Kick-off memo: pick-and-place cell for the catalogue

Small packing shops and technical colleges want a cell that they can order from our catalogue and run without a robot engineer. It is to be a six-axis collaborative arm with a wrist camera, on a table beside a belt conveyor. Plan for 200 a year.

The arm must carry 4 kg all day at 800 mm from its shoulder axis, turn every joint at 160°/s or faster, and repeat within ±0.1 mm. Two people lift it into place, so it may weigh 25 kg at most; the whole cell may weigh 240 kg. If power fails while the arm stands still, the load may drop by 40 mm at most. Every joint must be movable by hand without power.

The belt carries 20 kg of goods, up to 130 mm wide, at 0.4 m/s over at least 1.7 m. Its surface lies 850 to 1,050 mm above the floor. The table measures at least 700 × 400 mm, and customers bolt their own jigs to it with M6 screws, without drilling. With the arm parked, table and conveyor fit a bay of 2.4 × 1.4 m on a concrete floor, where we may anchor it.

Some things are given. Our existing control cabinet feeds the arm 48 V at up to 15 A, with data and the camera link, through one M23 plug; allow 220 W on average. The conveyor takes 230 V. Grippers fit ISO 9409-1-50-4-M6 and need 24 V at 1 A. Emergency stops follow ISO 13850: any one halts arm and belt, and a reset starts nothing. The cell works indoors at 5 to 40 °C, among cardboard dust and damp cleaning cloths.

Aim for a works cost of €18,000. We build automation cells, with €60,000 for tooling and six fitters for the whole line.

**Design reasoning**

**What the shoulder has to hold**

The payload at 800 mm is only 4 × 9.81 × 0.8 = 31 N·m. The arm's own weight asks for more. I budget 2.0 kg for the base, 4.3 for the shoulder, 8.4 for the upper arm with its joints, 3.3 for elbow and forearm, 1.8 for each wrist and 1.0 for the tool end: 22.6 kg in all. With these masses I estimate 108 N·m at J2 with the load at 890 mm, and 115 N·m when the arm is stretched out level with the tool pointing down, at 429 + 411.5 + 106 = 946.5 mm.

The elbow holds about 50 N·m. J4 sees about 12 N·m with a gripper 100 mm long, and J5 and J6 less. J1 lifts nothing. It swings an estimated 10 kg·m², so 157 N·m brings it to 180°/s in about 0.2 s.

Repeatability settles the gearing. At 800 mm, 0.1 mm is 0.43 arcmin. A planetary gearbox with 3 arcmin of play would give 0.7 mm, so I take strain-wave units with crossed roller bearings.

Six small joints would be cheap, but a size 17 unit is rated for 24 N·m, far below J2's need. Six large ones would add about 3 × 2.5 = 7.5 kg and bring the arm to 30 kg. So J1 to J3 share a size 25 joint and J4 to J6 a size 17. Two kits of parts instead of six also serve the price.

The large motor gives 1.5 N·m; through 101:1 and the losses that is about 109 N·m, against the reducer's average limit of 108 and repeated peak of 157. At 225°/s the motors turn at 37.5 × 101 = 3,788 rpm. The large one may run at 4,100, the small one at 4,000.

**Holding a load with a 2 W coil**

A usual spring-applied brake needs a coil that pulls off its whole clamping spring, here 200 N in a large joint. Six such coils would eat into the 220 W. I put an eight-tooth ratchet on each motor shaft and let two sprung pins rise into it. The four springs push only 1.3 N together, so a large joint's plunger needs 1.3 × 43 / 13 = 4.3 N plus friction. Each coil holds at 0.15 A. Over the plunger the cap carries a flush button of nitrile rubber, which takes glue where silicone would not, so that a finger frees the joint without power.

The pins ride on a disc that slips at an estimated 2.7 N·m. J2's load asks for 115 / 101 = 1.14 N·m there. At the joint the slip is 2.7 × 101 = 273 N·m, just under the 284 N·m that the reducer bears for a moment.

Eight teeth let a joint sink by up to 45 / 101 = 0.45°. Added over J2 to J5 in the worst pose, that is 14 mm at the flange and 16 mm at a load centred 100 mm beyond it. Four teeth would let the load sink by 31 mm, and J2's disc would slip by 11 mm more as it catches: 42 mm, past the 40 mm limit.

**Links, seams and wires**

Ten seams join the arm. An outer bolt flange would stand proud where hands pass, so at each seam a spigot enters a socket, clocked by a key. Twelve cone-point screws wedge its shoulder tight under a rubber band. I estimate 18 kN of clamping on a large seam, which stays shut up to 18,000 × 0.05 / 2 = 450 N·m, against a peak of 157 from the drive and 273 from a slipping brake. The small seam at the elbow carries most of these torques from J3, and its clamping is still to be worked out.

The upper arm narrows to 88 mm with a 4 mm wall. There even the brake's 273 N·m makes only 273,000 / 21,200 = 13 MPa, so stiffness and casting set the wall. The forearm is 68 mm at its waist with 2.2 mm of wall. That is too thin for our sand castings, so it is turned from 6061 tube.

Base, upper arm, elbow and the two housings are sand cast in A356 and machined. Five die-casting dies would overrun the tooling money, and milling the housings from solid would add to the works cost. Sand casting asks for cored rooms, draft and machining stock. Each cap size runs to 600 a year and earns a mould, as does its rubber button; the two camera pod shells run to 200 each, and are printed in PA12.

Power, bus and camera coax pass through a tube in the middle of each joint. Its free bore is 15 mm in the large size and 12 mm in the small. The loose, fine-stranded wires take the twist, and a turn of slack in the tool end serves J6. The 15 A run in AWG16 as far as the elbow; fuses then guard thinner wires.

**Two stands in one bay**

One frame for arm and belt would be a 2.1 × 1.2 m object to bring into a small shop, and the arm would shake the belt. Two stands each pass a 900 mm door endways: the table is 540 mm deep over its feet, the conveyor 479 mm with its controller.

Both are bolted from 45 mm T-slot profile. Welded frames would need jigs, and the slots carry controller, stop box and cables wherever I want them. The table has six 90 × 90 legs. Three 8 mm panels carry M6 threads every 22.5 mm for the customer's jigs, since plain holes would take no nut over the rails. The arm's four M10 screws go into a 12 mm steel plate, because the thin panel would hold too little thread.

On the belt, 20 kg at a friction of 0.3 pull 59 N, or 1.2 N·m on the 40 mm roller. The stepper lasts at 2 N·m. Set in line with the roller, its 98 mm body would stand out beside the belt, where the guard takes only 52 mm, so it sits under the belt and drives through a 1:1 toothed belt inside a guard. Jack screws move the tail roller by 28 mm, 1.4 % of the 2,025 mm between centres, for tension and tracking.

**Putting it together**

The fitters weld the feet, slide nuts into the profiles, and bolt up both stands, which are anchored at the customer's. Bed, rollers and belt follow, then motor and guard. Each joint is built on the bench: gear and motor first, then brake, output flange, encoders and boards. The arm is joined from the base outward while the wires are threaded, and the caps go on last. Reducers, motors, bearings, solenoids, camera, belts and switches are bought. Under a cap, the boards and the brake's plunger can be reached without opening a seam. The brake's disc lies behind the pressed-on ratchet, so to change it the joint must come apart.

**What I can promise**

- 4 kg at 800 mm: torque met on paper with the tool pointing down, since the lasting limit is then reached only at 890 mm. Other tool directions are still to be worked out, and so is the reducer's life: it is rated for 67 N·m at 2,000 rpm, and 108 N·m would leave (67 / 108)³ = 24 % of it. Beyond 890 mm, the load is for short moves.
- Joint speed: met for one joint at a time, 180°/s at J1 and J2 and 225°/s elsewhere. Several at once under load may reach the 15 A limit, so the controller must slow them.
- Repeatability: to be tested.
- Mass: met by estimate for the cell, 207.6 of 240 kg. Not shown for the arm: 22.6 of 25 kg is too close for an estimate, so it must be weighed.
- Drop at power loss: to be tested. The teeth account for up to 16 mm. J2's disc also slips by 0.45 × 1.14 / (2.7 − 1.14) = 0.33° as it catches, or 6 mm without gear friction. These 22 mm leave 18 mm for the pins' release time, and for the longer slip that a softer wave spring brings. The ratchets' catch at full speed is to be worked out and tested too, as a gap then passes the pins in 1 ms or less, and their springs give only 1.3 N.
- Moving by hand: to be tested. It takes a finger on the button in the joint's cap and a push that turns the gear backwards. Without the button the cap would have to come off first, which is slow if someone is trapped. A freed J2 or J3 sinks under the arm's weight, so the manual must ask for a second person who lifts the arm first and holds it: stretched out, that takes 115 / 0.9465 = 122 N at the flange.
- Belt: met, with 1.2 of 2 N·m used at 20 kg, a width of 150 mm, 0.5 m/s, 1.94 m of bed and a height of 949 mm.
- Table: met at 810 × 450 mm. M6 jigs: met. The panels' threads need no nuts; over the rails a screw may reach 8 mm deep, and the arm's plate covers some of the holes.
- Bay: met, 2,106 × 1,189 mm with the tail roller fully out.
- Supply: the M23 and 230 V inlets are there; staying within 15 A and 220 W is to be tested.
- Gripper: the flange is met, with four M6 on a 50 mm circle. The 24 V outlet gives 1.5 A over two sockets, but each lead is laid out for 0.75 A; it must be sized for 1 A and tested hot.
- Stops: one safety relay, two mushroom buttons and a link to the arm's stop circuit; to be tested to ISO 13850.
- Collaborative use: not shown. Safe speeds and contact forces must be worked out and measured to ISO/TS 15066.
- Dust, damp cloths and 5 to 40 °C: wipers, O-rings and bands are fitted to the arm; to be tested. The 230 V case and the stop box have no gaskets in the model yet, and need them.
- Works cost, tooling and fitters' hours: not costed, which must be done before release. Shared joints, sand castings, bolted frames and printed pods serve them.

Some weak spots are still open. No joint has a hard stop, so its limits rest on the stored count of turns; stops must be added, or that count made fail-safe. The coax is one piece from base to camera, and a break means threading the whole arm again; the buyer must say if that will do. The brake's slip lies only 4 % under the reducer's limit. That can't stay: friction scatters more, the gear's own losses add to the torque when the arm drives it backwards, and a broken reducer drops the load. A softer wave spring must lower the slip, by an amount to be worked out against those losses, J2's load and the drop. Goods thinner than 2.5 mm can slide under the side guides, which must sit lower if the buyer has any.

**A brake that slips too late**

The model that follows still has the stiff wave spring, and that holds up its release.

design.py (build123d, millimetres) builds the pieces and their assembly, and ends with product, the parts list, where each made piece names the folder of its shop programs. Its other words: bodies: what moves as one, the first standing still; joins: how the copies of a body hold; order: each copy with the way it comes from, and how far; show: about six seconds of the product at work; stands: false if it is held, hung or bolted down; mounted: what a wall, door or bench holds; carries: the load of its use; yearly: how many are made in a year; spec: the ratings, loads, sizes and flows of such a product; tools: tool points with their payload; harnesses: wires and cables with their ends, holds and runs, cut to length. Part 1 of 4:

FILE: design.py
"""Six-axis collaborative arm with a wrist camera, on a T-slot table beside a belt conveyor."""

import math
from collections import defaultdict
from functools import cache
from itertools import product as every
from types import SimpleNamespace

from build123d import *


# ---------------------------------------------------------------- threads and fits
PITCH = {2: 0.4, 3: 0.5, 4: 0.7, 5: 0.8, 6: 1, 8: 1.25, 10: 1.5}
CLEARANCE = {2: 2.4, 3: 3.4, 4: 4.5, 5: 5.5, 6: 6.6, 8: 9, 10: 11}
LEAD_IN, DRILL_POINT = 0.5, 0.3
EDGE_BREAK = 0.3  # cut edges that a hand meets are chamfered, tumbled or brushed
SLIP = 0.04  # comes off spigots, pilots and bonded shafts
LOOSE = 0.1  # taken up by the screws
PRESS = 0.02
BEARING_FIT = 0.01  # tight on a ring that is pressed, loose on one that slides
# All screws of the arm and of the belt's drive go in with medium thread locker

# ---------------------------------------------------------------- T-slot frame
GRID = 45
PROFILE_WALL, PROFILE_CORNER, PROFILE_CORE = 2.2, 3, 6.8
SLOT = [(6.5, 0), (4.1, 2), (4.1, 4), (10, 4), (10, 10.5), (7.5, 13)]  # half width, depth
GUSSET_T = 6
FOOT, FOOT_T, ANCHOR_PITCH, ANCHOR_D = 180, 6, 135, 14
SHOE_T, SHOE_H, SHOE_PLAY = 3, 90, 0.3
BRACKET_W, BRACKET_TOE, BRACKET_BORE = 40, 4, 16
END_CAP_T, TIE_MOUNT_H = 3, 6

# ---------------------------------------------------------------- table
TABLE_LEG, TABLE_RAIL = 1035, 270
LEG_X, LEG_Y = (-360, 0, 360), (-180, 180)
TABLE_TOP = FOOT_T + TABLE_LEG
TABLE_LOW = FOOT_T + 2.5 * GRID
PANEL, PANEL_T, PANEL_PITCH, PANEL_HOLE, PANEL_CORNER = (270, 450), 8, 22.5, 6, 1  # the holes are tapped M6
HEAD_BORE, HEAD_DEPTH = 15, 5
PANEL_BORES = [(i * x, j * y) for x, y in ((112.5, 202.5), (22.5, 202.5), (112.5, 135), (112.5, 112.5), (112.5, 22.5)) for i in (-1, 1) for j in (-1, 1)]
ARM_PLATE, ARM_PLATE_T, ARM_PLATE_Y = (220, 245), 12, -97.5
ARM_PLATE_SCREWS = [(-90, -202.5), (90, -202.5), (-22.5, 0), (22.5, 0)]
ARM_AT = (-3, -137)

# ---------------------------------------------------------------- conveyor
STAND_LEG, BEAM, TIE = 945, 1980, 270
STAND_X, NEAR_Y, FAR_Y = (-862.5, 757.5), -761, -530
POST_X = {NEAR_Y: -7.5, FAR_Y: -30}
BEAM_X = -1065
BEAM_TOP, LOW_TOP = FOOT_T + STAND_LEG + GRID, FOOT_T + 4 * GRID
POST, LOW_RAIL = BEAM_TOP - GRID - LOW_TOP, STAND_X[1] - STAND_X[0] - 2 * GRID
STAND_FRONT = NEAR_Y - GRID / 2
GUIDE, SHORT_GUIDE, GUIDE_H, GUIDE_T, GUIDE_BORE, GUIDE_SEAT = 270, 90, 44, 10, 7.5, 5.5
BELT_Y, BELT_W, BELT_T = (NEAR_Y + FAR_Y) / 2, 150, 1.5
ROLLER_X, ROLLER_Z, ROLLER_D, ROLLER_W, CROWN = (-1110, 915), 927.5, 40, 160, 0.3
JOURNAL, JOURNAL_FLAT, COLLAR = 12, 5.3, 15  # 6901 bearings
BED_X, BED_W, BED_H, BED_T = (-1070, 870), FAR_Y - NEAR_Y - GRID, 42, 2
BED_WALL_END, BED_TONGUE = 800, 176  # the walls stop short of the take-up blocks
BED_SCREWS = {y: (STAND_X[0] - GRID / 2, POST_X[y] + GRID / 2, STAND_X[1] - GRID / 2) for y in (NEAR_Y, FAR_Y)}
END_PLATE, END_PLATE_H, END_PLATE_T, END_PLATE_SCREWS = 105, 32, 8, (57, 87)
# The tail roller moves 7 in and 21 out, 1.4 % of the centres; 0.3 % of stretch puts 270 N on each jack screw
TAKE_UP, TAKE_UP_W, TAKE_UP_H, TAKE_UP_WEB, TAKE_UP_T = 66, 36, 34, 12, 14
JACK_AT, JACK_L, JACK_THREAD = (10, 15), 100, 16
NIP_X, NIP_H, NIP_GAP, NIP_SCREWS = (15, 36), 35, 2, [(29, -8), (29, 8)]  # a bar fills both nips of each roller
# The rollers' outer rings slide in their seats; a wave washer behind the far one takes up 0.4 either way
ROLLER_BEARING, ROLLER_BEARING_W, ROLLER_RELIEF, ROLLER_FLOAT = 24, 6, 20, 1
SHIM, SHIM_T = (46, 24), 1  # behind each far plate; cut from 0.5 to 1.5 thick and chosen at fitting
END_PLATE_Y = BED_W / 2 - BED_T - END_PLATE_T
FAR_PLATE_Y = END_PLATE_Y - SHIM_T
PULLEY_D, PULLEY_Y, PULLEY_W, PULLEY_HUB, PULLEY_HUB_R, TOOTHED_W, TOOTHED_T = 37, 93, 20, 9, 13, 15, 2  # HTD 5M, 24 teeth
MOTOR_AT = (20, -133.5)  # from the drive roller: 135 between centres
MOTOR, MOTOR_L, MOTOR_PILOT, MOTOR_HOLES, SPACER_T = 86, 98, 73, 69.6, 15  # NEMA 34
MOTOR_PASS, SPACER_BORE, MOTOR_TAKE_UP = 48, 28, 4  # the motor slides in slots to tension the toothed belt
# The pulley sits on the motor's own shaft: 130 N at 35 from the face load its bearing like 150 at 20, where it is rated 220
MOTOR_SHAFT, MOTOR_SHAFT_L, MOTOR_FLAT = 14, 37, (6, 25)  # NEMA 34
GUARD_R, GUARD_WAIST, GUARD_H, GUARD_WALL, GUARD_PLAY = (38, 52), 150, 52, 3, 0.3
GUARD_FLANK = (22, 71)  # screws down the straight flank
GUARD_SCREWS = [(0, 30.5), (MOTOR_AT[0] / 2, MOTOR_AT[1] / 2)]  # the second boss stands between the strands, 13.5 from each
CASE, CASE_AT, CASE_T, CASE_LIP = (270, 315, 135), (0, 555), 1.5, 18
CASE_SCREWS, CASE_SCREW_IN, UNIT_FOOT = (24, 92), 10, 1.5
BACK_T, BACK_EAR = 4, 28
BACK_SCREWS = [(POST_X[NEAR_Y] + i * GRID / 2, j * (CASE[1] + BACK_EAR) / 2) for i in (-1, 1) for j in (-1, 1)]
CASE_BUTTONS = {"Stop button": (0, 108, 22), "Push button": (-42, 68, 16), "Key switch": (42, 68, 16)}  # x, from the back, hole
CASE_UNITS = {"Power supply": (-85, -10, 63, 125, 100), "Safety relay": (0, -10, 45, 100, 100), "Stepper drive": (85, -10, 48, 118, 100)}
CASE_GLANDS, CASE_INLET, INLET = [(60, 40), (95, 40)], (-85, 60), (27, 31)
CASE_SOCKETS = [(0, 85), (85, 85)]  # M12, for the stop circuit and the belt's commands
EARTH_STUDS, COVER_STUD = [(-110, -122), (100, 122)], (95, 75)  # for the mains and the cover's lead; on the cover's side
STOP_BOX, STOP_BOX_AT, STOP_WALL, STOP_LID = (95, 115, 50), (-845, 548), 3, 4
STOP_BUTTONS = {"Stop button": (22, 4, 22), "Push button": (22, 39, 16)}
STOP_GLAND, LOCK_NUT_H = (36, -30), 3
LIMITER_D, LIMITER_L, WIDE_WASHER = 12, 3.8, (24, 8.4, 2)  # wide washers pinch the base, then seat on steel sleeves


# ---------------------------------------------------------------- arm
class Module(SimpleNamespace):
    """One size of joint. Z is its axis, toward the cap; X is the axis of its side port."""

    def __init__(self, **sizes):
        super().__init__(**sizes)
        self.gear_z = 3 - self.nose
        self.ring_z = self.gear_z + self.spline_h
        self.plate_z = self.gear_z + self.gear_h
        self.shoulder_z = self.plate_z + self.plate_t
        self.stator_z = self.shoulder_z + 1
        self.stator_top = self.stator_z + self.stator_h
        self.input_top = self.shoulder_z + self.input_l
        self.recess_z = self.deck - BRAKE_GAP
        self.neck_d = self.shaft_d - 2
        self.fork_y = self.pin_r + 3.8
        self.control_z = self.deck + LOW_STANDOFF
        self.power_z = self.control_z + BOARD_T + MID_STANDOFF
        self.board_top = self.power_z + BOARD_T
        self.boss_z = self.deck + self.pillar
        self.columns = [polar(self.column_r, a) for a in self.column_at]
        self.ring_holes = [polar(self.ring_pcd / 2, (k + 0.5) * 360 / self.ring_screws) for k in range(self.ring_screws)]
        self.spline_holes = [polar(self.spline_pcd / 2, SEAM_PITCH / 2 + k * 360 / self.spline_screws) for k in range(self.spline_screws)]

    def radius(self, z):
        """The barrel swells from the seam to its belly on one arc."""
        rise = self.belly_r - self.seam_r
        arc = (self.nose**2 + rise**2) / (2 * rise)
        return self.belly_r - arc + math.sqrt(arc**2 - z**2)


def polar(r, angle, *z):
    return (r * math.cos(math.radians(angle)), r * math.sin(math.radians(angle)), *z)


RATIO = 100
RUN_GAP, BAND_T, BAND_STRETCH, FLANGE_RIM = 0.5, 1, 1.2, 4  # a band's bore is drawn as moulded; stretched on, it grips on a hot joint too
# Under each seam band a key clocks the spigot, and twelve cone-point screws in the socket's wall wedge its shoulder tight
# Their seats lie 0.4 nearer to the shoulder, twice what both jigs can stray, and each screw runs in until it bears on that flank
SEAM_PITCH, SEAM_DRAW, SEAM_SINK, SEAM_PILOT, KEY_SINK = 22.5, 0.4, 0.1, (2, 3), 1
SEAM_ANGLES = [SEAM_PITCH * k for k in range(16) if k % 4]
FLANGE_BORE_DEPTH = 5
BEARING_W, SEAL_W, WASHER_H, STEADY_W = 7, 4, 1, 4
DRIVE_PIN, DRIVE_PIN_L, DRIVE_PIN_IN = 3, 5, 2.8  # two pins of the motor shaft lie in slots of the wave generator
BUSH_L, BUSH_LIP, BUSH_WALL = 4, 2, 1
FACE_GROOVE, FACE_GROOVE_DEPTH = 1.5, 0.8  # for 1 mm cord
RING_TILT, RIM_LIP, TOWER_FOOT = 0.25, 1.2, -15  # the cap ring is stretched over a lip of the milled rim
BOARD_T, LOW_STANDOFF, MID_STANDOFF, STUD = 1.6, 16, 8, 6
CLIP_T, CLIP_EYE = 2, (-6.2, 0, 2.9)
CLIP_BORES = [4.5, 4.5, 4.5, 4, 4, 4, 3.5]  # for each trunk, from the base on

# The cap sits on the pilots of one-piece pillars, which pass clear of the boards
# 140 N on the cap put 2.1 N m on a foot that stays shut up to 5.5
PILLAR_D, PILLAR_THREAD, PILLAR_STUD, PILLAR_RELIEF, PILLAR_ROOM = 8, 5, 9.5, (3.9, 1.5), 10
PILLAR_NECK, PILLAR_HOLE_DEPTH = (5.2, 1.2), 9  # the necks centre the preload plate round the brake's slider
PILLAR_PILOT, PILLAR_FLATS, CAP_SOCKET = (6, 2), (7, 6), 1.5

# Pin brake, drawn released; heights from the housing's deck
# The wave spring presses the disc on its lining: it slips at 2.7 N m (large) or 0.5 N m (small),
# which is 2.4 times what J2's load asks, and under the 284 N m that its reducer bears for a moment
# The light ratchet sits on a tolerance ring that slips at 5 N m (large) or 1.2 N m (small) while it brings slider and disc up to speed
# So a catch at the full 3790 rpm is a blow of 0.14 J: 500 MPa in the hardened pins, which yield at 1300, and 430 in their seats
DISC_T, FRICTION_T, WAVE_H, PRELOAD_T = 2, 1, 2, 1.5
BRAKE_GAP = FRICTION_T + DISC_T + WAVE_H
HUB_Z, HUB_W, HUB_ROOM = (-6, -1), 3.5, 4  # the hubs of disc and slider and the bores round them, from the pins' circle
SLIDER_Z, SLIDER_T, SLIDER_BRIM, BRAKE_LIFT = 0, 4.5, (6.5, 2), 2.5  # the stop pins clear the ratchet by 1 and catch it by 1.5
BRAKE_PIN, PIN_HEAD, PIN_HEAD_T = 4, 5.5, 0.6
GUIDE_ANGLES, GUIDE_TOP, STOP_ANGLES, STOP_PIN_L = (45, 135, 225, 315), SLIDER_Z + SLIDER_T + BRAKE_LIFT, (90, 270), SLIDER_T + BRAKE_LIFT
RATCHET_Z, RATCHET_T, RATCHET_HUB, SHAFT_FLAT = 8, 2, 3, 0.7
SLIP_RING_T, SLIP_RING_W = 0.5, RATCHET_HUB + RATCHET_T
PIVOT_PIN, PIVOT_Z, EAR_W, EAR_H = 2, 7, 6, 10
EAR_ROOM, EAR_ROOM_R = 14, 34.8  # the small chamber is scalloped for the fork's pivots
FORK_T, FORK_TOP, FORK_PLAY = 1, 11, 0.3
# The plunger has to give 3 N (large) or 3.5 (small) at the start of its stroke, and 5 or 5.9 at the end
# With 0.4 for side gap, iron and shim, 850 ampere-turns start it with 8.4 or 11 N, and 280 hold it with 7.7
SOLENOID, SOLENOID_Z, SOLENOID_SCREWS, PLUNGER_D = (13, 16, 30), 13.5, (21, 36), 6
RELEASE_D, RELEASE_H = 5, 4  # the plunger's tail, under a soft button in the cap that frees the joint without power
BUTTON_SKIN, BUTTON_LEDGE, BUTTON_GAP = 0.8, 2, 1.6  # the tail rises by up to 0.8 when the pins do
SOLENOID_SETTING = 1.4  # length of the slots that set the pins' clearance
# Four springs stand between the guide pins, in flat-bottomed pockets of disc and slider; they give 0.7 N engaged and 1.3 released
SPRING_D, SPRING_WIRE, SPRING_COILS, SPRING_FREE = 3.2, 0.22, 13, 13.5
SPRING_ANGLES, SPRING_POCKET, SPRING_SEATS = (22.5, 157.5, 202.5, 337.5), 3.7, (-5, 3)
SPRING_L = SPRING_SEATS[1] - SPRING_SEATS[0]

# Encoder rings with two tracks of fine poles: their field dies away within a pole's width, so each reader sees only its own
ENCODER_H, ENCODER_LIP, ENCODER_GAP, ENCODER_SCREW = 4.5, 1.2, 1.5, (1.6, 6)  # gap to the board; height and length of the set screw
SHAFT_TOP = RATCHET_Z + RATCHET_T + 3

# The large power board is screwed to the horns of a block that leads its bridges' 3 W into the housing
# Between the horns the 1 mm transistors squeeze the pad by 0.6, and by 0.25 at the worst
HEAT_BLOCK, HEAT_Y, HEAT_STEP, HEAT_PAD = (40, 14, LOW_STANDOFF + BOARD_T + MID_STANDOFF), -42, (27, 2.4), (25, 14, 2)
HEAT_SCREWS, HEAT_THREAD = [(x, HEAT_Y) for x in (-17, 17)], 9

LARGE = Module(
    name="Large", nose=71, port=75, top=76, seam_r=57, belly_r=59.5, band=9,
    rim=(29.7, 29.5), cap_edge=(38.1, 25), squeeze=0.7, ring_w=(2.5, 3.5), cap_wall=2.5, cap_round=7, badge_r=43, button=(16, 9),  # slanted faces: height on the axis, angle
    socket=100, spigot=10, screw=4, screw_at=5, wedge=(5, 8), key_l=10, head_bore=7.8,
    gear_d=110, gear_h=36, ring_pcd=102, spline_d=85, spline_h=11, spline_pcd=77, cup_d=63, hollow=29, ring_screws=12, spline_screws=16,  # size 25 strain-wave unit
    bearing=(35, 47), seal_d=42, hub_d=54, plate_t=4, input_l=12, o_rings=(66, 88),
    stator_d=85, stator_bore=52, stator_h=36, rotor_bore=42, shaft_d=30, tube=(20, 17), steady=(20, 27), steady_z=0.5,
    deck=17, chamber_r=54, tower_r=55, brake_r=31, pin_r=20, brake_at=0, lug=(14, 4.5), pivot=43, plunger=30, ear_angles=(), encoder_d=44.5, reader_r=18.4,
    column_r=49, column_at=(45, 135, 225, 315), pillar=52.5,
    standoffs=[(22, 42), (43, -22), (-22, 42), (-46, -13)], clip_post=LOW_STANDOFF,  # the first two carry the cable clips
    channel=(24, -12, 42, 46), lead_hole=(38, 24, 10), header_at=(33, -12),  # channel: width, from, to, floor
    plugs=[(42, 98), (33, 232), (26, 97), (36, 298), (20, 270), (36, 208)],  # radius, angle: power and data to tube and port, motor, brake
    brake_side=-1, leads={"motor": 125, "coax": 100, "brake": 18, "tube": (34, 30), "port": (70, 27)},  # free lengths of the wires
)
SMALL = Module(
    name="Small", nose=50, port=56, top=58, seam_r=42.5, belly_r=44.5, band=7,
    rim=(24.8, 27), cap_edge=(31.3, 22.5), squeeze=0.6, ring_w=(2.2, 2.8), cap_wall=2, cap_round=5.5, badge_r=16, button=(10, 5),
    socket=74, spigot=8, screw=3, screw_at=4, wedge=(4, 6), key_l=8, head_bore=6,
    gear_d=80, gear_h=26, ring_pcd=74, spline_d=60, spline_h=7.5, spline_pcd=54, cup_d=44, hollow=19, ring_screws=8, spline_screws=8,  # size 17 strain-wave unit
    bearing=(25, 37), seal_d=32, hub_d=41.5, plate_t=3, input_l=9, o_rings=(45, 62),
    stator_d=60, stator_bore=38, stator_h=17, rotor_bore=30, shaft_d=24, tube=(17, 14), steady=(17, 23), steady_z=-8,
    deck=6.5, chamber_r=39.5, tower_r=40.5, brake_r=24, pin_r=16.5, brake_at=-60, lug=(4.5, 4.5), pivot=33, plunger=25, ear_angles=(90, 150), encoder_d=34.5, reader_r=13.5,
    column_r=34.5, column_at=(60, 180, 300), pillar=45.5,
    standoffs=[polar(34, angle) for angle in (196, 316, 44)], clip_post=MID_STANDOFF,
    channel=(16, -9, 29, 32.5), lead_hole=(29, 32, 8), header_at=(25, -4),
    plugs=[(30, 238), (30, 270), (18, 228), (18, 275), (21, 40), (27, 84)],
    brake_side=1, leads={"motor": 80, "coax": 60, "brake": 18, "tube": (33, 22), "port": (33, 24)},
)

SHOULDER_H, UPPER_ARM, FOREARM, ELBOW_OFFSET, TOOL_L = 145, 429, 411.5, 130, 113
LEAN, ELBOW_ANGLE = 45, 90
UPPER_WAIST, UPPER_WALL = 44, 4
FORE_WAIST, FORE_WALL, FORE_BORE = 34, 2.2, 63
BASE_R, BASE_H, BASE_SKIRT, BASE_ROOM = 86, SHOULDER_H - LARGE.nose, 7, (77, 46)
BASE_PCD, BASE_POCKET, BASE_SEAT, BASE_ANGLES = 144, 28, 12, (45, 135, 225, 315)
BASE_DOWEL, BASE_DOWELS = 6, [(-BASE_PCD / 2, 0), (BASE_PCD / 2, 0)]
BASE_FLAT, BASE_FLAT_WALL = 69, 8
SOCKET_Z, SOCKET_D, SOCKET_L = 22, 25, 38
SOCKET_FLANGE, SOCKET_FLANGE_T, SOCKET_BORE, SOCKET_SCREWS = 28, 3, 20, list(every((-11.3, 11.3), repeat=2))  # M23 flange socket
ELBOW_PORT = 70
ELBOW_ROWS = [(0, 120, 57, 10), (15, 119, 53, 6), (30, 120, 48.5, 4.5), (45, 118, 45, 4), (60, 107, 43, 4.5), (75, 96, 42.5, 5), (90, 92.5, 42.5, 8)]  # angle, reach, half width, wall

# Tool end, in the frame of J6
TOOL_BORE, TOOL_BOTTOM, LIGHT_H, LIGHT_BORE, TOOL_SPIGOT = 66, -98, 4, 62, 1.5
TOOL_SCREWS, TOOL_DOWELS = ([polar(36.5, a) for a in angles] for angles in ((45, 135, 225, 315), (90, 270)))
TOOL_DOWEL, TOOL_DOWEL_L, TOOL_DOWEL_IN = 4, 14, 3  # two dowels clock the flange and take 740 N each at J6's peak
LIGHT_GAP, LIGHT_SEAL, LIGHT_SEAL_H = 0.3, 81, 0.75  # the light ring stays clear of the body, and a 1 mm O-ring on its step seals the gap
TOOL_BOSS, TOOL_BOSS_SEAT, TOOL_HEAD_DEPTH = 6.5, 1, 7.7  # bosses carry the flange through the light ring
ISO_REGISTER, ISO_RECESS, ISO_PCD, ISO_DEPTH, ISO_DOWEL = 63, 31.5, 50, 6, 6  # ISO 9409-1-50-4-M6
TOOL_FLOOR, TOOL_BOSS_END = TOOL_BOTTOM - LIGHT_H + TOOL_SPIGOT, TOOL_BOTTOM - LIGHT_H - TOOL_BOSS_SEAT
TOOL_DOWEL_Z = TOOL_BOTTOM - LIGHT_H - TOOL_DOWEL_IN + LIGHT_GAP
TOOL_POCKET = (40, 4)
TOOL_BOARD_D, TOOL_BOARD_HOLES = 62, [polar(26, a) for a in (0, 110, 250)]
POWER, BUS = "GND +48V", "CANH CANL GND"
TOOL_PLUGS = {  # place on the tool board, series and nets (- is an empty way); no two are alike, so no lead fits another's socket
    "J1": ((2, 5), "XH", POWER), "J2": ((-6, 3), "GH", BUS), "J4": ((-16, -7), "GH", "+24V LAMP"),
    "J5": ((-16, 7), "GH", "POINT GND VISION GND GRIP GND"), "J6": ((2, 18), "GH", "FREE GND - -"),
    "J7": ((15, -10), "PH", "+24V_OUT GND DI0 DI1 DI2 DO0 DO1 DO2"), "J8": ((15, 10), "PH", "+24V_OUT GND DI3 DO3 AI"),
}
TOOL_PORTS, TOOL_PORT_Z, TOOL_PORT_SEAT, TOOL_PORT_BORE = {"Hand button": (90,), "Tool socket": (-22.5, 22.5)}, -71, 39.5, 12
TOOL_FLAT, NECK_W, NECK_X, NECK_TOP, NECK_HOLE, NECK_HOLE_Z = -40, 30, -57, -66, 11, -76
TOOL_LEDGE = 1.5  # the flat ends above the O-ring's face, which runs all round
NECK_SCREWS = [(y, z) for y in (-10.5, 10.5) for z in (-71, -86)]
# A bead of neutral silicone fills the hood's gap round the neck and seals its seam with the cup
POD_X, POD_SEAM, POD_WALL, POD_FULL, POD_DECK = -77, -96, 2, 2.5, 4
POD_HOOD = [(-96, 26, 38), (-86, 26, 38), (-76, 25.5, 37), (-67, 24, 34.5), (-60, 20.5, 29.5), (-56, 15, 22), (-55, 11, 16)]  # z, half depth, half width
POD_CUP = [(-165, 22, 32), (-160, 23.5, 34), (-145, 24.5, 36), (-120, 25.5, 37.5), (-96, 26, 38)]
POD_SCREWS, POD_BUTTONS, POD_TOP_BUTTON = [(11, 23), (-11, -23)], (-72, -86), -56
WINDOW_D, WINDOW_T = 36, 1
CAMERA, CAMERA_H, LENS_D, LENS_L, CAMERA_SCREWS, CAMERA_PASS = 29, 34, 16, 29, [(-10, 10), (10, -10)], 12
LAMP_Z, LAMP, LAMP_SCREWS, LAMP_PLUG = -158, (36, 54), [(0, -22.5), (0, 22.5)], (8, -15)


# ================================================================ features
UP, DOWN = (Align.CENTER, Align.CENTER, Align.MIN), (Align.CENTER, Align.CENTER, Align.MAX)
CUT = Mode.SUBTRACT


def frame(origin, z, x=None):
    return Plane(origin, x_dir=x, z_dir=z).location


def outline(points, plane=Plane.XY):
    with BuildSketch(plane) as sketch:
        Polygon(*points, align=None)
    return sketch.sketch


def turned(points, mode=Mode.ADD):
    """Revolves a profile of (radius, z) about Z."""
    revolve(outline(points, Plane.XZ), Axis.Z, mode=mode)


def sleeve(outside, bore, z0, z1, mode=Mode.ADD):
    turned([(bore / 2, z0), (outside / 2, z0), (outside / 2, z1), (bore / 2, z1)], mode)


def drilled(places, d, depth):
    with Locations(*places):
        Cylinder(d / 2, depth, align=DOWN, mode=CUT)


def tapped(places, d, depth):
    """Blind threads, drilled three pitches deeper."""
    drilled(places, d, depth)
    drilled(places, d - PITCH[d], depth + 3 * PITCH[d])


def facing(points, z, way=1):
    return [frame((x, y, z), (0, 0, way), (1, 0, 0)) for x, y in points]


def bolt_circle(pcd, angles):
    return [polar(pcd / 2, a) for a in angles]


def radial(r, z, angles=SEAM_ANGLES):
    return [frame(polar(r, a, z), polar(1, a, 0), (0, 0, 1)) for a in angles]


def socket_profile(m, z=0):
    """The bore of a socket whose mouth looks up at z, from the mouth inward."""
    r = m.socket / 2
    return [(r + LEAD_IN, z), (r, z - LEAD_IN), (r, z - m.spigot - RUN_GAP)]


def spigot_profile(m, z=0):
    """A spigot that hangs under its shoulder at z, from the tip upward."""
    r = (m.socket - SLIP) / 2
    return [(r - LEAD_IN, z - m.spigot), (r, z - m.spigot + LEAD_IN), (r, z)]


def key_slot(m):
    """Width and depth of the slot in a socket's rim."""
    return m.screw + SLIP, m.screw_at + m.screw / 2 + 0.3


def socket(m, mouth):
    """A link's end: the seat of the seam band, the bore for a spigot, the key's slot, and the threads of the seam's screws."""
    r, (width, depth) = m.seam_r - BAND_T, key_slot(m)
    with BuildPart(mode=Mode.PRIVATE) as bore:
        turned([(0, 0), *socket_profile(m), (0, -m.spigot - RUN_GAP)])
        Box(m.seam_r, width, depth, align=(Align.MIN, Align.CENTER, Align.MAX))
    with Locations(mouth):
        Cylinder(r, m.band, align=DOWN)
        add(bore.part, mode=CUT)
    drilled([mouth * place for place in radial(r + 0.1, -m.screw_at)], m.wedge[0], r - m.socket / 2 + 1)


def spigot_holes(m, shoulder, way=-1, angles=SEAM_ANGLES):
    """The mouths of a spigot's radial holes; it points that way from its shoulder."""
    return radial(m.socket / 2, shoulder + way * (m.screw_at - SEAM_DRAW), angles)


def seat_radius(m):
    """Of the 90 degree seat at the spigot's face."""
    d, length = m.wedge
    return m.socket / 2 - (m.seam_r - BAND_T - SEAM_SINK - length - d / 8) + SEAM_DRAW


def cone_seats(m, places):
    r, (pilot, depth) = seat_radius(m), SEAM_PILOT
    with BuildPart(mode=Mode.PRIVATE) as seat:
        turned([(0, 0), (r, 0), (pilot / 2, pilot / 2 - r), (pilot / 2, -depth), (0, -depth - DRILL_POINT * pilot)])
    with Locations(*places):
        add(seat.part, mode=CUT)


def channel_section(width, height, t, r, plane):
    """A bent U of sheet: outside sizes, its back on the plane's X axis."""
    with BuildSketch(plane) as section:
        with Locations((0, height)):
            RectangleRounded(width, 2 * height, r + t)
            RectangleRounded(width - 2 * t, 2 * (height - t), r, mode=CUT)
            Rectangle(width, height, align=(Align.CENTER, Align.MIN), mode=CUT)
    return section.sketch


# ================================================================ housings, caps and links
def barrel(m, z0, z1, inset=0):
    with BuildPart(mode=Mode.PRIVATE) as body:
        with BuildSketch(Plane.XZ):
            with BuildLine():
                arc = ThreePointArc(*[(inset - m.radius(z), z) for z in (z0, (z0 + z1) / 2, z1)])
                Polyline(arc @ 1, (0, z1), (0, z0), arc @ 0)
            make_face()
        revolve(axis=Axis.Z)
    return body.part


def tee(m):
    """The barrel with its side port, which flows into it: lofted from the port's circle to a saddle on the barrel."""
    neck, rails = m.port - m.band, []
    for angle in range(90, 450, 6):
        c, s = polar(1, angle)
        swell = 1 + 0.11 * (2 * c * s) ** 2
        z = (m.seam_r + 3) * s * swell
        y = 0.99 * m.radius(z) * c * swell
        saddle, start = Vector(math.sqrt(m.radius(z) ** 2 - y * y), y, z), Vector(neck, m.seam_r * c, m.seam_r * s)
        normal = Vector(saddle.X, y, m.radius(z) * (m.radius(z - 0.5) - m.radius(z + 0.5)))
        rails.append((start, start - Vector((start - saddle).dot(normal) / normal.X, 0, 0), saddle))
    steps = list(range(len(rails) + 1))
    rows = [Wire([Edge.make_spline([a * (1 - t) ** 2 + b * 2 * t * (1 - t) + c * t * t for a, b, c in rails], periodic=True, parameters=steps)]) for t in (0, 0.25, 0.5, 0.75, 1)]
    blend = Shell.make_loft(rows).face()
    foot, mouth = [Wire([e]) for e in blend.edges().filter_by(lambda e: e.is_closed).sort_by(Axis.X)]
    *ends, side = barrel(m, RUN_GAP - m.nose, m.top).faces().sort_by(SortBy.AREA)
    for hole in (foot, Wire(foot.wrapped.Reversed())):
        if (pierced := side.make_holes([hole])).area < side.area:
            return Solid(Shell([*ends, pierced, blend, Face(mouth)])).fix()


def slanted(slant):
    height, angle = slant
    return Pos(0, 0, height) * Rot(0, -angle, 0)


def above(slant, draft=0):
    """All that lies over a slanted face, which falls by the draft to both sides."""
    fall = 100 * math.tan(math.radians(draft))
    ridge = [(0, 0)] if draft else []
    plane = Plane(slanted(slant) * Plane.YZ.location)
    return extrude(outline([(-100, -fall), *ridge, (100, -fall), (100, 150), (-100, 150)], plane), 150, both=True, mode=Mode.PRIVATE)


def rim_oval(m, radius, shift=0):
    """Where a round body, whose radius is given for each height, meets the rim's plane: twelve arcs in that plane."""
    (height, angle), points = m.rim, []
    run, rise = polar(1, angle)
    for c, s in (polar(1, a) for a in range(15, 390, 15)):
        r = radius(height + m.chamber_r * c * rise / run)
        points.append(((r * c + shift) / run, r * s))
    with BuildSketch(mode=Mode.PRIVATE) as oval:
        with BuildLine():
            for k in range(0, 24, 2):
                ThreePointArc(*points[k:k + 3])
        make_face()
    return oval.sketch


def ring_bore(m):
    """The cap ring's mean width, and how far its bore lies toward the port, where the ring is low and narrow."""
    narrow, wide = m.ring_w
    return (wide + narrow) / 2, (wide - narrow) / 2


def lip_sketch(m):
    width, shift = ring_bore(m)
    return slanted(m.rim) * rim_oval(m, lambda z: m.radius(z) - width + LOOSE, shift + polar(RIM_LIP / 2, m.rim[1])[1])


def housing_skin(m, rim, draft=0):
    """The tee up to a slanted rim; on the low side the deck stands on a tower."""
    with BuildPart(mode=Mode.PRIVATE) as skin:
        add(tee(m))
        add(above(rim, draft), mode=CUT)
        sleeve(2 * m.tower_r, 0, TOWER_FOOT, m.deck)
    return skin.part


def housing_bores(m):
    """From the output end: reducer seat, stator seat and web. From the cap end: chamber, deck and brake recess."""
    gear, stator, web, mouth = m.gear_d / 2, m.stator_d / 2, m.pin_r + HUB_ROOM, RUN_GAP - m.nose
    front = [(gear + LEAD_IN, mouth), (gear, mouth + LEAD_IN), (gear, m.shoulder_z), (stator + LEAD_IN, m.shoulder_z), (stator, m.shoulder_z + LEAD_IN),
             (stator, m.stator_top), (web, m.stator_top), (web, m.recess_z)]
    rear = [(m.chamber_r, m.top), (m.chamber_r, m.deck), (m.brake_r + 0.2, m.deck), (m.brake_r + 0.2, m.recess_z)]
    return front, rear


def port_pocket(m, length):
    """The cored room behind the port's socket, down to the wall round reducer and stator."""
    with BuildPart(mode=Mode.PRIVATE) as pocket:
        with Locations(frame((m.port / 2, 0, 0), (1, 0, 0))):
            Cone(m.socket / 2 - 7, m.socket / 2 - 5, length - m.port / 2, align=UP)
        Cylinder(m.belly_r - 0.5, 200, rotation=(0, 0, 180), mode=CUT)
        fillet(pocket.edges().filter_by(GeomType.BSPLINE), 2)
    return pocket.part


def deck_holes(m):
    """Places, thread and depth for the pillars, the boards' standoffs and the heat block."""
    groups = [(m.columns, PILLAR_THREAD, PILLAR_HOLE_DEPTH), (m.standoffs, 3, STUD + 0.5)] + [(HEAT_SCREWS, 3, HEAT_THREAD)] * (m is LARGE)
    return [(facing(points, m.deck), d, depth) for points, d, depth in groups]


def housing(m):
    front, rear = housing_bores(m)
    width, low, high, floor = m.channel
    lead_r, lead_at, lead_d = m.lead_hole
    with BuildPart() as part:
        add(housing_skin(m, m.rim))
        extrude(lip_sketch(m), RIM_LIP, both=True)
        socket(m, frame((m.port, 0, 0), (1, 0, 0), (0, 0, 1)))
        add(port_pocket(m, m.port + 30), mode=CUT)
        turned([(0, front[0][1]), *front, *rear[::-1], (0, m.top)], CUT)
        with BuildSketch(Plane.YZ.offset(floor)):  # cable way from the port to the boards
            with Locations((0, (low + high) / 2)):
                SlotOverall(high - low, width, rotation=90)
        extrude(amount=m.port - floor, mode=CUT)
        drilled([polar(lead_r, lead_at, m.deck)], lead_d, m.deck - m.stator_top + 1)
        for angle in m.ear_angles:
            drilled([polar(EAR_ROOM_R, angle, m.top)], EAR_ROOM, m.top - m.deck)
        tapped(facing(m.ring_holes, m.shoulder_z, -1), m.screw, 3 * m.screw + 0.5)
        for group in deck_holes(m):
            tapped(*group)
    return part.part


def cap_bodies(m):
    """The cap's outside and the room in it, both running on past its slanted edge."""
    with BuildPart(mode=Mode.PRIVATE) as outside:
        add(barrel(m, 5, m.top))
        fillet(outside.edges().sort_by(Axis.Z)[-1], m.cap_round)
        turned([(m.badge_r - 0.8, m.top), (m.badge_r - 0.4, m.top - 0.5), (m.badge_r + 0.4, m.top - 0.5), (m.badge_r + 0.8, m.top)], CUT)
        with Locations(*facing(m.columns, m.boss_z + 2)):
            Cone(3.1, 3.3, 8, align=UP, mode=CUT)
        drilled(facing(m.columns, m.boss_z + 2), CLEARANCE[3], 2)
    with BuildPart(mode=Mode.PRIVATE) as room:
        add(barrel(m, 0, m.top - m.cap_wall, m.cap_wall))
        fillet(room.edges().sort_by(Axis.Z)[-1], m.cap_round - m.cap_wall)
        with BuildSketch(Plane.XY.offset(m.boss_z)):
            with Locations(*[Rot(0, 0, a) * Pos(m.column_r + 5, 0) for a in m.column_at]):
                SlotCenterToCenter(10, 10)
        extrude(amount=8, taper=-2, mode=CUT)
        with Locations(*facing(m.columns, m.boss_z)):
            Cone(PILLAR_PILOT[0] / 2 + 1.6, PILLAR_PILOT[0] / 2 + 1.7, CAP_SOCKET, align=DOWN, mode=CUT)
            Cone(PILLAR_PILOT[0] / 2 + 0.25, PILLAR_PILOT[0] / 2 + 0.15, CAP_SOCKET, align=DOWN)
    return outside.part, room.part


def cap(m):
    outside, room = cap_bodies(m)
    with BuildPart() as part:
        add(outside)
        add(room, mode=CUT)
        add(above(m.cap_edge), mode=Mode.INTERSECT)
        drilled([button_seat(m)], m.button[0] + 2 * BUTTON_LEDGE, BUTTON_SKIN)
        drilled([button_seat(m)], m.button[0], m.cap_wall + 1)
    return part.part


def button_seat(m):
    """On the cap's top, over the plunger."""
    return Rot(0, 0, m.brake_at) * Pos(-m.plunger, 0, m.top)


def release_button(m):
    """A soft skin, flush with the cap's top at z = 0, whose stem ends just above the plunger's tail."""
    hole, stem = m.button
    rim, tip = hole / 2 + BUTTON_LEDGE - LOOSE, m.deck + SOLENOID_Z + SOLENOID[2] + RELEASE_H + BUTTON_GAP - m.top
    with BuildPart() as part:
        turned([(0, tip), (stem / 2, tip), (stem / 2, -BUTTON_SKIN), (rim, -BUTTON_SKIN), (rim, 0), (0, 0)])
    return part.part


def ring_faces(m):
    """The cap ring's free underside and top; rim and cap squeeze it by 12 % where it is high and 22 % where it is low."""
    return above((m.rim[0] - m.squeeze, m.rim[1] + RING_TILT)), above((m.cap_edge[0] + m.squeeze, m.cap_edge[1] - RING_TILT))


def ring_core(m):
    width, shift = ring_bore(m)
    return Pos(shift, 0, 0) * barrel(m, TOWER_FOOT, m.top, width)


def cap_ring(m):
    """The soft wedge that seals the cap."""
    under, over = ring_faces(m)
    with BuildPart() as part:
        add(barrel(m, TOWER_FOOT, m.top))
        add(ring_core(m), mode=CUT)
        add(under, mode=Mode.INTERSECT)
        add(over, mode=CUT)
    return part.part


def pillar_length(m):
    return m.pillar - PRELOAD_T


def cap_pillar(m):
    """Its foot clamps a lug of the preload plate at z = 0."""
    top, r, stud, (pilot, pilot_l), (flats, flats_l) = pillar_length(m), PILLAR_D / 2, PILLAR_THREAD / 2, PILLAR_PILOT, PILLAR_FLATS
    neck, neck_l = PILLAR_NECK
    with BuildPart() as part:
        turned([(0, -PILLAR_STUD), (stud - LEAD_IN, -PILLAR_STUD), (stud, LEAD_IN - PILLAR_STUD), (stud, -neck_l), (neck / 2, -neck_l), (neck / 2, 0), (r, 0), (r, top - pilot_l),
                (pilot / 2, top - pilot_l), (pilot / 2, top - 0.3), (pilot / 2 - 0.3, top), (0, top)])
        sleeve(PILLAR_D, PILLAR_RELIEF[0], -neck_l - PILLAR_RELIEF[1], -neck_l, CUT)
        with Locations(*[(0, way * (flats / 2 + 1), top) for way in (-1, 1)]):
            Box(PILLAR_D, 2, flats_l, align=DOWN, mode=CUT)
        tapped([(0, 0, top)], 3, STUD)
    return part.part


def band(m):
    with BuildPart() as part:
        sleeve(2 * m.seam_r, 2 * (m.seam_r - BAND_T) - BAND_STRETCH, -m.band, -0.1)
    return part.part


def base_skin():
    with BuildPart(mode=Mode.PRIVATE) as skin:
        turned([(0, 0), (BASE_R, 0), (BASE_R - 0.5, BASE_SKIRT), (LARGE.seam_r, BASE_H - LARGE.band), (0, BASE_H - LARGE.band)])
    return skin.part


def base_room():
    """The cored inside: it follows the cone between the bosses of bolts and dowels and the socket's wall."""
    wide, narrow = BASE_ROOM
    with BuildPart(mode=Mode.PRIVATE) as room:
        turned([(0, 0), (wide, 0), (wide - 0.2, BASE_SKIRT), (narrow, BASE_H - 14), (narrow - 0.3, BASE_H), (0, BASE_H)])
        with BuildSketch():
            for angles, start, width in ((BASE_ANGLES, BASE_PCD / 2, BASE_POCKET + 12), ((0, 180), BASE_PCD / 2, 14)):
                with Locations(*[Rot(0, 0, a) * Pos(start + 15, 0) for a in angles]):
                    SlotCenterToCenter(30, width)
            with Locations((0, BASE_FLAT_WALL - BASE_FLAT)):
                Rectangle(BASE_PCD - BASE_POCKET, 30, align=(Align.CENTER, Align.MAX))
        extrude(amount=BASE_H, taper=1.5, mode=CUT)
    return room.part


BASE_MOUTH, SOCKET_SEAT = frame((0, 0, BASE_H), (0, 0, 1), (-1, 0, 0)), frame((0, -BASE_FLAT, SOCKET_Z), (0, -1, 0), (1, 0, 0))


def make_base():
    with BuildPart() as part:
        add(base_skin())
        socket(LARGE, BASE_MOUTH)
        add(base_room(), mode=CUT)
        with BuildSketch(Plane.XY.offset(BASE_SEAT)):
            with Locations(*[Rot(0, 0, a) * Pos(BASE_PCD / 2 + 15, 0) for a in BASE_ANGLES]):
                SlotCenterToCenter(30, BASE_POCKET)
        extrude(amount=BASE_H, mode=CUT)
        drilled(facing(bolt_circle(BASE_PCD, BASE_ANGLES), BASE_SEAT), CLEARANCE[10], BASE_SEAT)
        drilled(facing(BASE_DOWELS, 0, -1), BASE_DOWEL + 0.03, 9)
        with Locations((0, -BASE_FLAT, BASE_SKIRT)):
            Box(2 * BASE_R, BASE_R, BASE_H, align=(Align.CENTER, Align.MAX, Align.MIN), mode=CUT)
        drilled([SOCKET_SEAT], SOCKET_BORE, 2 * BASE_FLAT_WALL)
        drilled([SOCKET_SEAT * p for p in facing(SOCKET_SCREWS, 0)], 3, 1.5 * BASE_FLAT_WALL)
    return part.part


def make_base_socket():
    """Its flange lies on z = 0; the plug's nut screws on the M23 x 1 at its free end."""
    with BuildPart() as part:
        with BuildSketch():
            RectangleRounded(SOCKET_FLANGE, SOCKET_FLANGE, 2.5)
        extrude(amount=SOCKET_FLANGE_T)
        boss = SOCKET_BORE / 2 - LOOSE
        turned([(0, -BASE_FLAT_WALL), (boss, -BASE_FLAT_WALL), (boss, 0), (SOCKET_D / 2, 0), (SOCKET_D / 2, SOCKET_L - 12), (11.5, SOCKET_L - 12), (11.5, SOCKET_L), (0, SOCKET_L)])
        sleeve(19, 0, SOCKET_L - 12, SOCKET_L, CUT)
        drilled(facing(SOCKET_SCREWS, SOCKET_FLANGE_T), 3.2, SOCKET_FLANGE_T)
    return part.part


def link_length(m):
    return UPPER_ARM - 2 * LARGE.port if m is LARGE else FOREARM - ELBOW_PORT - SMALL.port


def link_bore(m):
    """Half of a link tube's inside: from its end, and on one arc to its middle."""
    end = link_length(m) / 2 + m.spigot
    if m is SMALL:
        mouth, wide = FORE_BORE / 2, m.seam_r - FORE_WALL - 1.2
        return [(mouth, end), (mouth, end - 13), (wide, end - 13), (wide, end - 18), (FORE_WAIST - FORE_WALL, 0)]
    mouth = m.socket / 2 - 2 * m.screw
    return [(mouth, end), (mouth, end - 14), (m.seam_r - UPPER_WALL - 3, end - 26), (UPPER_WAIST - UPPER_WALL, 0)]


def waisted(half, mode=Mode.ADD):
    """Revolves a profile and its mirror image, joined by an arc through the last point."""
    *run, waist = half
    with BuildSketch(Plane.XZ) as profile:
        with BuildLine():
            Polyline(*run[::-1], (0, run[0][1]), (0, -run[0][1]), *[(r, -z) for r, z in run])
            ends = run[-1], (run[-1][0], -run[-1][1])
            Line(*ends) if waist[0] == run[-1][0] else ThreePointArc(ends[0], waist, ends[1])
        make_face()
    revolve(profile.sketch, Axis.Z, mode=mode)


def link_holes(m):
    """Screw seats and key holes of both spigots; the forearm's keys look opposite ways."""
    half = link_length(m) / 2
    keys = spigot_holes(m, -half, -1, [0]) + spigot_holes(m, half, 1, [0 if m is LARGE else 180])
    return spigot_holes(m, -half) + spigot_holes(m, half, 1), keys


def link_tube(m, waist):
    half, (screws, keys) = link_length(m) / 2, link_holes(m)
    with BuildPart() as part:
        waisted([*[(r, -z) for r, z in spigot_profile(m, -half)], (m.seam_r, half), (waist, 0)])
        waisted(link_bore(m), CUT)
        cone_seats(m, screws)
        drilled(keys, m.screw - PRESS, 12)
    return part.part


def make_upper_arm():
    return link_tube(LARGE, UPPER_WAIST)


def make_forearm():
    return link_tube(SMALL, FORE_WAIST)


def elbow_sections(hollow=0):
    """Ellipses that fan round the inside corner, from the large seam to the small one, so many walls under the skin."""
    pivot = Vector(ELBOW_PORT - SMALL.band, 0, -LARGE.nose - LARGE.band)
    first, last = pivot.X - LARGE.seam_r, pivot.Z + ELBOW_OFFSET - SMALL.seam_r
    sections = []
    for angle, reach, width, wall in ELBOW_ROWS:
        c, s = polar(1, angle)
        near, out = first + (last - first) * angle / 90, Vector(-c, 0, -s)
        with BuildSketch(Plane(pivot + out * (near + reach) / 2, x_dir=-out, z_dir=(s, 0, -c))) as section:
            Ellipse((reach - near) / 2 - wall * hollow + 0.001, width - wall * hollow)
        sections.append(section.sketch)
    return sections


ELBOW_MOUTHS = Pos(0, 0, -LARGE.nose), frame((ELBOW_PORT, 0, -ELBOW_OFFSET), (1, 0, 0), (0, 0, 1))


def make_elbow():
    with BuildPart() as part:
        loft(elbow_sections())
        socket(LARGE, ELBOW_MOUTHS[0])
        socket(SMALL, ELBOW_MOUTHS[1])
        loft(elbow_sections(hollow=1), mode=CUT)
    return part.part


# ================================================================ inside a joint
def flange_profiles(m):
    """Outside and inside of the output flange, both from the link's side up."""
    low, rim, top, hub = -m.nose - m.spigot, m.gear_d / 2 - 0.3, FLANGE_RIM - m.nose, m.gear_z + 3
    seat, tube, floor = (m.bearing[1] + BEARING_FIT) / 2, m.tube[0] / 2, hub - BEARING_W - WASHER_H
    outside = [*spigot_profile(m, -m.nose), (rim, -m.nose), (rim, top), ((m.spline_d + SLIP) / 2, top), ((m.spline_d + SLIP) / 2, m.gear_z), (m.hub_d / 2, m.gear_z), (m.hub_d / 2, hub)]
    inside = [(m.tube[1] / 2 + 1, low), (m.tube[1] / 2, low + 1), (m.tube[1] / 2, low + 1.5), (tube, low + 1.5), (tube, floor - 0.3), (tube + 0.3, floor),
              (seat, floor), (seat, hub - LEAD_IN), (seat + LEAD_IN, hub)]
    return outside, inside


def wiper_groove(m):
    """Diameter, from and to."""
    return m.gear_d - 2.5, 1.1 - m.nose, 3.1 - m.nose


def flange_pocket(m):
    """Outside and inside diameter, from and to."""
    return m.spline_pcd - m.head_bore - 3, m.tube[0] + 7, -m.nose - m.spigot, -m.nose - 4.5


def output_flange(m):
    outside, inside = flange_profiles(m)
    holes = facing(m.spline_holes, -m.nose - m.spigot, -1)
    with BuildPart() as part:
        turned(outside + inside[::-1])
        sleeve(m.gear_d, *wiper_groove(m), CUT)
        sleeve(*flange_pocket(m), CUT)
        sleeve(m.o_rings[0] + 1 + FACE_GROOVE, m.o_rings[0] + 1 - FACE_GROOVE, m.gear_z - FACE_GROOVE_DEPTH, m.gear_z, CUT)
        drilled(holes, m.head_bore, FLANGE_BORE_DEPTH)
        drilled(holes, CLEARANCE[m.screw], 20)
        cone_seats(m, spigot_holes(m, -m.nose))
        drilled(spigot_holes(m, -m.nose, angles=[0]), m.screw - PRESS, m.key_l - 2)
    return part.part


def tube_span(m):
    return 1.5 - m.nose - m.spigot, m.board_top - 0.5


def tube_profile(m):
    """From the top down: it slides in the steady bearing, and its foot is pressed into the output flange."""
    (low, high), r, foot = tube_span(m), (m.tube[0] - BEARING_FIT) / 2, (m.tube[0] + 3 * PRESS) / 2
    return [(r - 0.4, high), (r, high - 0.4), (r, low + m.spigot), (foot, low + m.spigot - 1), (foot, low + 0.4), (foot - 0.4, low)]


def centre_tube(m):
    (low, high), bore = tube_span(m), m.tube[1] / 2
    with BuildPart() as part:
        turned([*tube_profile(m), (bore + 0.4, low), (bore, low + 0.4), (bore, high - 0.4), (bore + 0.4, high)])
    return part.part


def bush_profiles(m):
    """Outside from the tip up, and inside from the mouth down; its lip lies on the tube's end, z = 0."""
    r, lip, bore = (m.tube[1] + 4 * PRESS) / 2, m.tube[0] / 2 - 0.1, m.tube[1] / 2 - BUSH_WALL
    mouth = [(bore + BUSH_LIP + x, z) for x, z in (polar(BUSH_LIP, a) for a in (90, 135, 180))]
    return [(r - 0.3, -BUSH_L), (r, 0.3 - BUSH_L), (r, 0), (lip, 0), (lip, BUSH_LIP)], [*mouth, (bore, -BUSH_L)]


def tube_bush(m):
    """The wires bend over its round mouth."""
    outside, inside = bush_profiles(m)
    with BuildPart() as part:
        with BuildSketch(Plane.XZ):
            with BuildLine():
                Polyline(*inside[2:], *outside, inside[0])
                ThreePointArc(*inside[:3])
            make_face()
        revolve(axis=Axis.Z)
    return part.part

def plate_profiles(m):
    """Outside and inside of the bearing plate, both from the reducer's side up."""
    low, seat, r = m.shoulder_z - SEAL_W - 1 - BEARING_W, (m.bearing[1] + BEARING_FIT) / 2, (m.gear_d - LOOSE) / 2
    outside = [(m.hub_d / 2, low), (m.hub_d / 2, m.plate_z), (r, m.plate_z), (r, m.shoulder_z - 1), (r - 1, m.shoulder_z)]
    inside = [(seat + LEAD_IN, low), (seat, low + LEAD_IN), (seat, low + BEARING_W), (m.seal_d / 2, low + BEARING_W), (m.seal_d / 2, m.shoulder_z)]
    return outside, inside


def bearing_plate(m):
    outside, inside = plate_profiles(m)
    with BuildPart() as part:
        turned(outside + inside[::-1])
        sleeve(m.o_rings[1] + 1 + FACE_GROOVE, m.o_rings[1] + 1 - FACE_GROOVE, m.plate_z, m.plate_z + FACE_GROOVE_DEPTH, CUT)
        drilled(facing(m.ring_holes, m.shoulder_z), CLEARANCE[m.screw], m.plate_t)
    return part.part


def shaft_profiles(m):
    """Outside and inside of the hollow motor shaft, both from the reducer's side up."""
    low, top, seat, r = m.stator_z, m.deck + SHAFT_TOP, (m.rotor_bore - SLIP) / 2, (m.shaft_d - SLIP) / 2
    neck, step = m.neck_d / 2, m.deck + RATCHET_Z - RATCHET_HUB
    outside = [(seat + 1.5, low), (seat + 1.5, low + 2), (seat, low + 2), (seat, m.stator_top - 1.5), (seat - LEAD_IN, m.stator_top - 1), (r, m.stator_top - 1),
               (r, step), (neck, step), (neck, top - 0.3), (neck - 0.3, top)]
    bore, steady, clear, stop = (m.bearing[0] - PRESS) / 2, (m.steady[1] - BEARING_FIT) / 2, m.tube[0] / 2 + 0.75, m.steady_z + STEADY_W
    inside = [(bore + LEAD_IN, low), (bore, low + LEAD_IN), (bore, m.input_top), (steady + 0.2, m.input_top), (steady + 0.2, m.steady_z - LEAD_IN), (steady, m.steady_z),
              (steady, stop), (steady - 1.2, stop), (steady - 1.2, stop + RUN_GAP), (clear, stop + RUN_GAP), (clear, top)]
    return outside, inside


def drive_pins(m):
    return radial(m.rotor_bore / 2, m.input_top - DRIVE_PIN_IN, (0, 180))


def motor_shaft(m):
    outside, inside = shaft_profiles(m)
    with BuildPart() as part:
        turned(outside + inside[::-1])
        with Locations((0, SHAFT_FLAT - m.neck_d / 2 - 5, m.deck + RATCHET_Z + RATCHET_T)):
            Box(m.shaft_d, 10, 10, align=UP, mode=CUT)
        drilled(drive_pins(m), DRIVE_PIN - PRESS, DRIVE_PIN_L)
    return part.part


def flat_piece(sketch, t):
    with BuildPart() as part:
        extrude(sketch, t)
    return part.part


def ratchet_sketch(m):
    with BuildSketch() as sketch:
        Circle(root := m.pin_r - BRAKE_PIN / 2 - RUN_GAP)
        with PolarLocations(m.pin_r - 1.5, 8, 22.5):
            RectangleRounded(6, 4, 0.8)
        fillet(sketch.vertices().filter_by(lambda v: abs(math.hypot(v.X, v.Y) - root) < 0.01 and abs(v.Y) > 1), 1.3)
    return sketch.sketch


def ratchet_hub(m):
    """Outside and bore."""
    return m.shaft_d + 1, m.neck_d + 2 * SLIP_RING_T


def ratchet(m):
    hub, bore = ratchet_hub(m)
    with BuildPart() as part:
        extrude(ratchet_sketch(m), RATCHET_T)
        Cylinder(hub / 2, RATCHET_HUB, align=DOWN)
        turned([(0, -RATCHET_HUB), (bore / 2 + 0.2, -RATCHET_HUB), (bore / 2, LEAD_IN - RATCHET_HUB), (bore / 2, RATCHET_T), (0, RATCHET_T)], CUT)
    return part.part


def ring_sketch(outside, inside):
    with BuildSketch() as sketch:
        Circle(outside)
        Circle(inside, mode=CUT)
    return sketch.sketch


def disc_profile(m):
    """Hub and brim from outside, from the lining's side up."""
    hub, brim = m.pin_r + HUB_W, -WAVE_H - DISC_T
    return [(hub, HUB_Z[0]), (hub, brim), (m.brake_r, brim), (m.brake_r, -WAVE_H), (hub, -WAVE_H), (hub, HUB_Z[1])]


def friction_sketch(m):
    return ring_sketch(m.brake_r, m.pin_r + HUB_ROOM)


def slider_profile(m):
    """Hub and brim from outside, from the disc's side up; the fork's toes bear on the brim."""
    hub, brim, under = m.pin_r + HUB_W, m.pin_r + SLIDER_BRIM[0], SLIDER_T - SLIDER_BRIM[1]
    return [(hub, 0), (hub, under), (brim, under), (brim, SLIDER_T)]


def brake_disc(m):
    with BuildPart() as part:
        turned([*disc_profile(m), *[(m.shaft_d / 2 + 1, z) for z in HUB_Z[::-1]]])
        drilled(facing(bolt_circle(2 * m.pin_r, GUIDE_ANGLES), 0), BRAKE_PIN, -HUB_Z[0])
        drilled(facing(bolt_circle(2 * m.pin_r, SPRING_ANGLES), 0), SPRING_POCKET, -SPRING_SEATS[0])
    return part.part


def brake_slider(m):
    with BuildPart() as part:
        turned([*slider_profile(m), *[(m.shaft_d / 2 + 1, z) for z in (SLIDER_T, 0)]])
        drilled(facing(bolt_circle(2 * m.pin_r, SPRING_ANGLES), 0, -1), SPRING_POCKET, SPRING_SEATS[1] - SLIDER_Z)
        drilled(facing(bolt_circle(2 * m.pin_r, GUIDE_ANGLES), SLIDER_T), BRAKE_PIN + 0.2, SLIDER_T)
        drilled(facing(bolt_circle(2 * m.pin_r, STOP_ANGLES), SLIDER_T), BRAKE_PIN, SLIDER_T)
    return part.part


def preload_tabs(m):
    """Outer faces of the two pivot ears (y) and of the solenoid's wall (x), and the wall's height."""
    return m.fork_y - FORK_PLAY, -m.plunger - SOLENOID[0] / 2 - PRELOAD_T, SOLENOID_Z + SOLENOID[2]


def preload_sketch(m):
    """What stays flat of the preload plate: ring, lugs, two prongs and a tongue."""
    ear, wall, _ = preload_tabs(m)
    bend = 2 * PRELOAD_T
    with BuildSketch() as sketch:
        Circle(m.brake_r + 1)
        with Locations(*[Rot(0, 0, a - m.brake_at) for a in m.column_at]):
            add(wrapped(*m.lug, (m.column_r, 0)))
        with Locations((0, ear - bend - 2.5), (0, bend + 2.5 - ear)):
            Rectangle(m.pivot + EAR_W / 2, 3.5, align=(Align.MAX, Align.CENTER))
        with Locations((-m.pivot, ear - bend - 1), (-m.pivot, bend + 1 - ear)):
            Rectangle(EAR_W, 2)
        Rectangle(-wall - bend, SOLENOID[1], align=(Align.MAX, Align.CENTER))
        Circle(m.pin_r + HUB_ROOM, mode=CUT)
        with Locations(*[polar(m.column_r, a - m.brake_at) for a in m.column_at]):
            Circle(CLEARANCE[PILLAR_THREAD] / 2, mode=CUT)
    return sketch.sketch


def preload_plate(m):
    ear, wall, height = preload_tabs(m)
    bend = 2 * PRELOAD_T
    with BuildPart() as part:
        with BuildPart():
            extrude(channel_section(2 * ear, EAR_H, PRELOAD_T, PRELOAD_T, Plane.YZ.offset(-m.pivot)), EAR_W / 2, both=True)
            Box(200, 2 * (ear - bend), 50, mode=CUT)
        with BuildPart():
            extrude(channel_section(-2 * wall, height, PRELOAD_T, PRELOAD_T, Plane.XZ), SOLENOID[1] / 2, both=True)
            split(bisect_by=Plane.YZ.offset(wall + bend), keep=Keep.BOTTOM)
        extrude(preload_sketch(m), PRELOAD_T)
        drilled([frame((-m.pivot, way * ear, PIVOT_Z), (0, way, 0)) for way in (-1, 1)], PIVOT_PIN - PRESS, PRELOAD_T)
        with BuildSketch(Plane.YZ.offset(wall)):
            with Locations(*[(0, z) for z in SOLENOID_SCREWS]):
                SlotCenterToCenter(SOLENOID_SETTING, CLEARANCE[2], rotation=90)
        extrude(amount=PRELOAD_T, mode=CUT)
    return part.part


def fork_bridge(m):
    """Middle and width of the fork's bridge, along X."""
    return 1 - m.plunger, 7


def fork_arm(m):
    """One arm of the fork, in X and height: eye, shank and toe."""
    middle, width = fork_bridge(m)
    with BuildSketch() as sketch:
        with Locations((-m.pivot, PIVOT_Z)):
            Circle(2.4)
        with Locations((0, PIVOT_Z)):
            Circle(PIVOT_Z - SLIDER_Z - SLIDER_T)
        with Locations((-m.pivot / 2, PIVOT_Z + 0.5)):
            Rectangle(m.pivot, 2.4)
        with Locations((middle, FORK_TOP - 2 * FORK_T)):
            Rectangle(width, 4, align=(Align.CENTER, Align.MAX))
        with Locations((-m.pivot, PIVOT_Z)):
            Circle(PIVOT_PIN / 2 + 0.1, mode=CUT)
    return sketch.sketch


def brake_fork(m):
    middle, width = fork_bridge(m)
    across = Plane((middle, 0, FORK_TOP), x_dir=(0, 1, 0), z_dir=(-1, 0, 0))
    with BuildPart() as part:
        extrude(channel_section(2 * (m.fork_y + FORK_T), 3, FORK_T, FORK_T, across), width / 2, both=True)
        for y in (-m.fork_y, m.fork_y + FORK_T):
            extrude(Plane.XZ.offset(-y) * fork_arm(m), FORK_T)
    return part.part


def board_sketch(m):
    """Both boards of a joint: a ring, notched for the solenoid, the wires and the cap's pillars."""
    with BuildSketch() as sketch:
        Circle(m.chamber_r - 1)
        Circle(m.tube[0] / 2 + 1, mode=CUT)
        with Locations(Rot(0, 0, m.brake_at) * Pos(SOLENOID[0] / 2 + 0.5 - m.plunger - 25, 0)):
            RectangleRounded(50, SOLENOID[1] + 2, 1, mode=CUT)
        with Locations((m.chamber_r - 9 + 15, 3)):
            RectangleRounded(30, 18, 2, mode=CUT)
        with Locations(*[Rot(0, 0, a) * Pos(m.column_r + 5, 0) for a in m.column_at]):
            SlotCenterToCenter(10, PILLAR_ROOM, mode=CUT)
        with Locations(*m.standoffs):
            Circle(1.6, mode=CUT)
    return sketch.sketch


def power_sketch(m):
    with BuildSketch() as sketch:
        add(board_sketch(m))
        if m is LARGE:
            with Locations(*HEAT_SCREWS):
                Circle(1.6, mode=CUT)
    return sketch.sketch


def control_sketch(m):
    """The large control board is notched for the heat block too."""
    with BuildSketch() as sketch:
        add(board_sketch(m))
        if m is LARGE:
            with Locations((0, HEAT_Y - 4)):
                RectangleRounded(HEAT_BLOCK[0] + 2, HEAT_BLOCK[1] + 10, 1, mode=CUT)
    return sketch.sketch
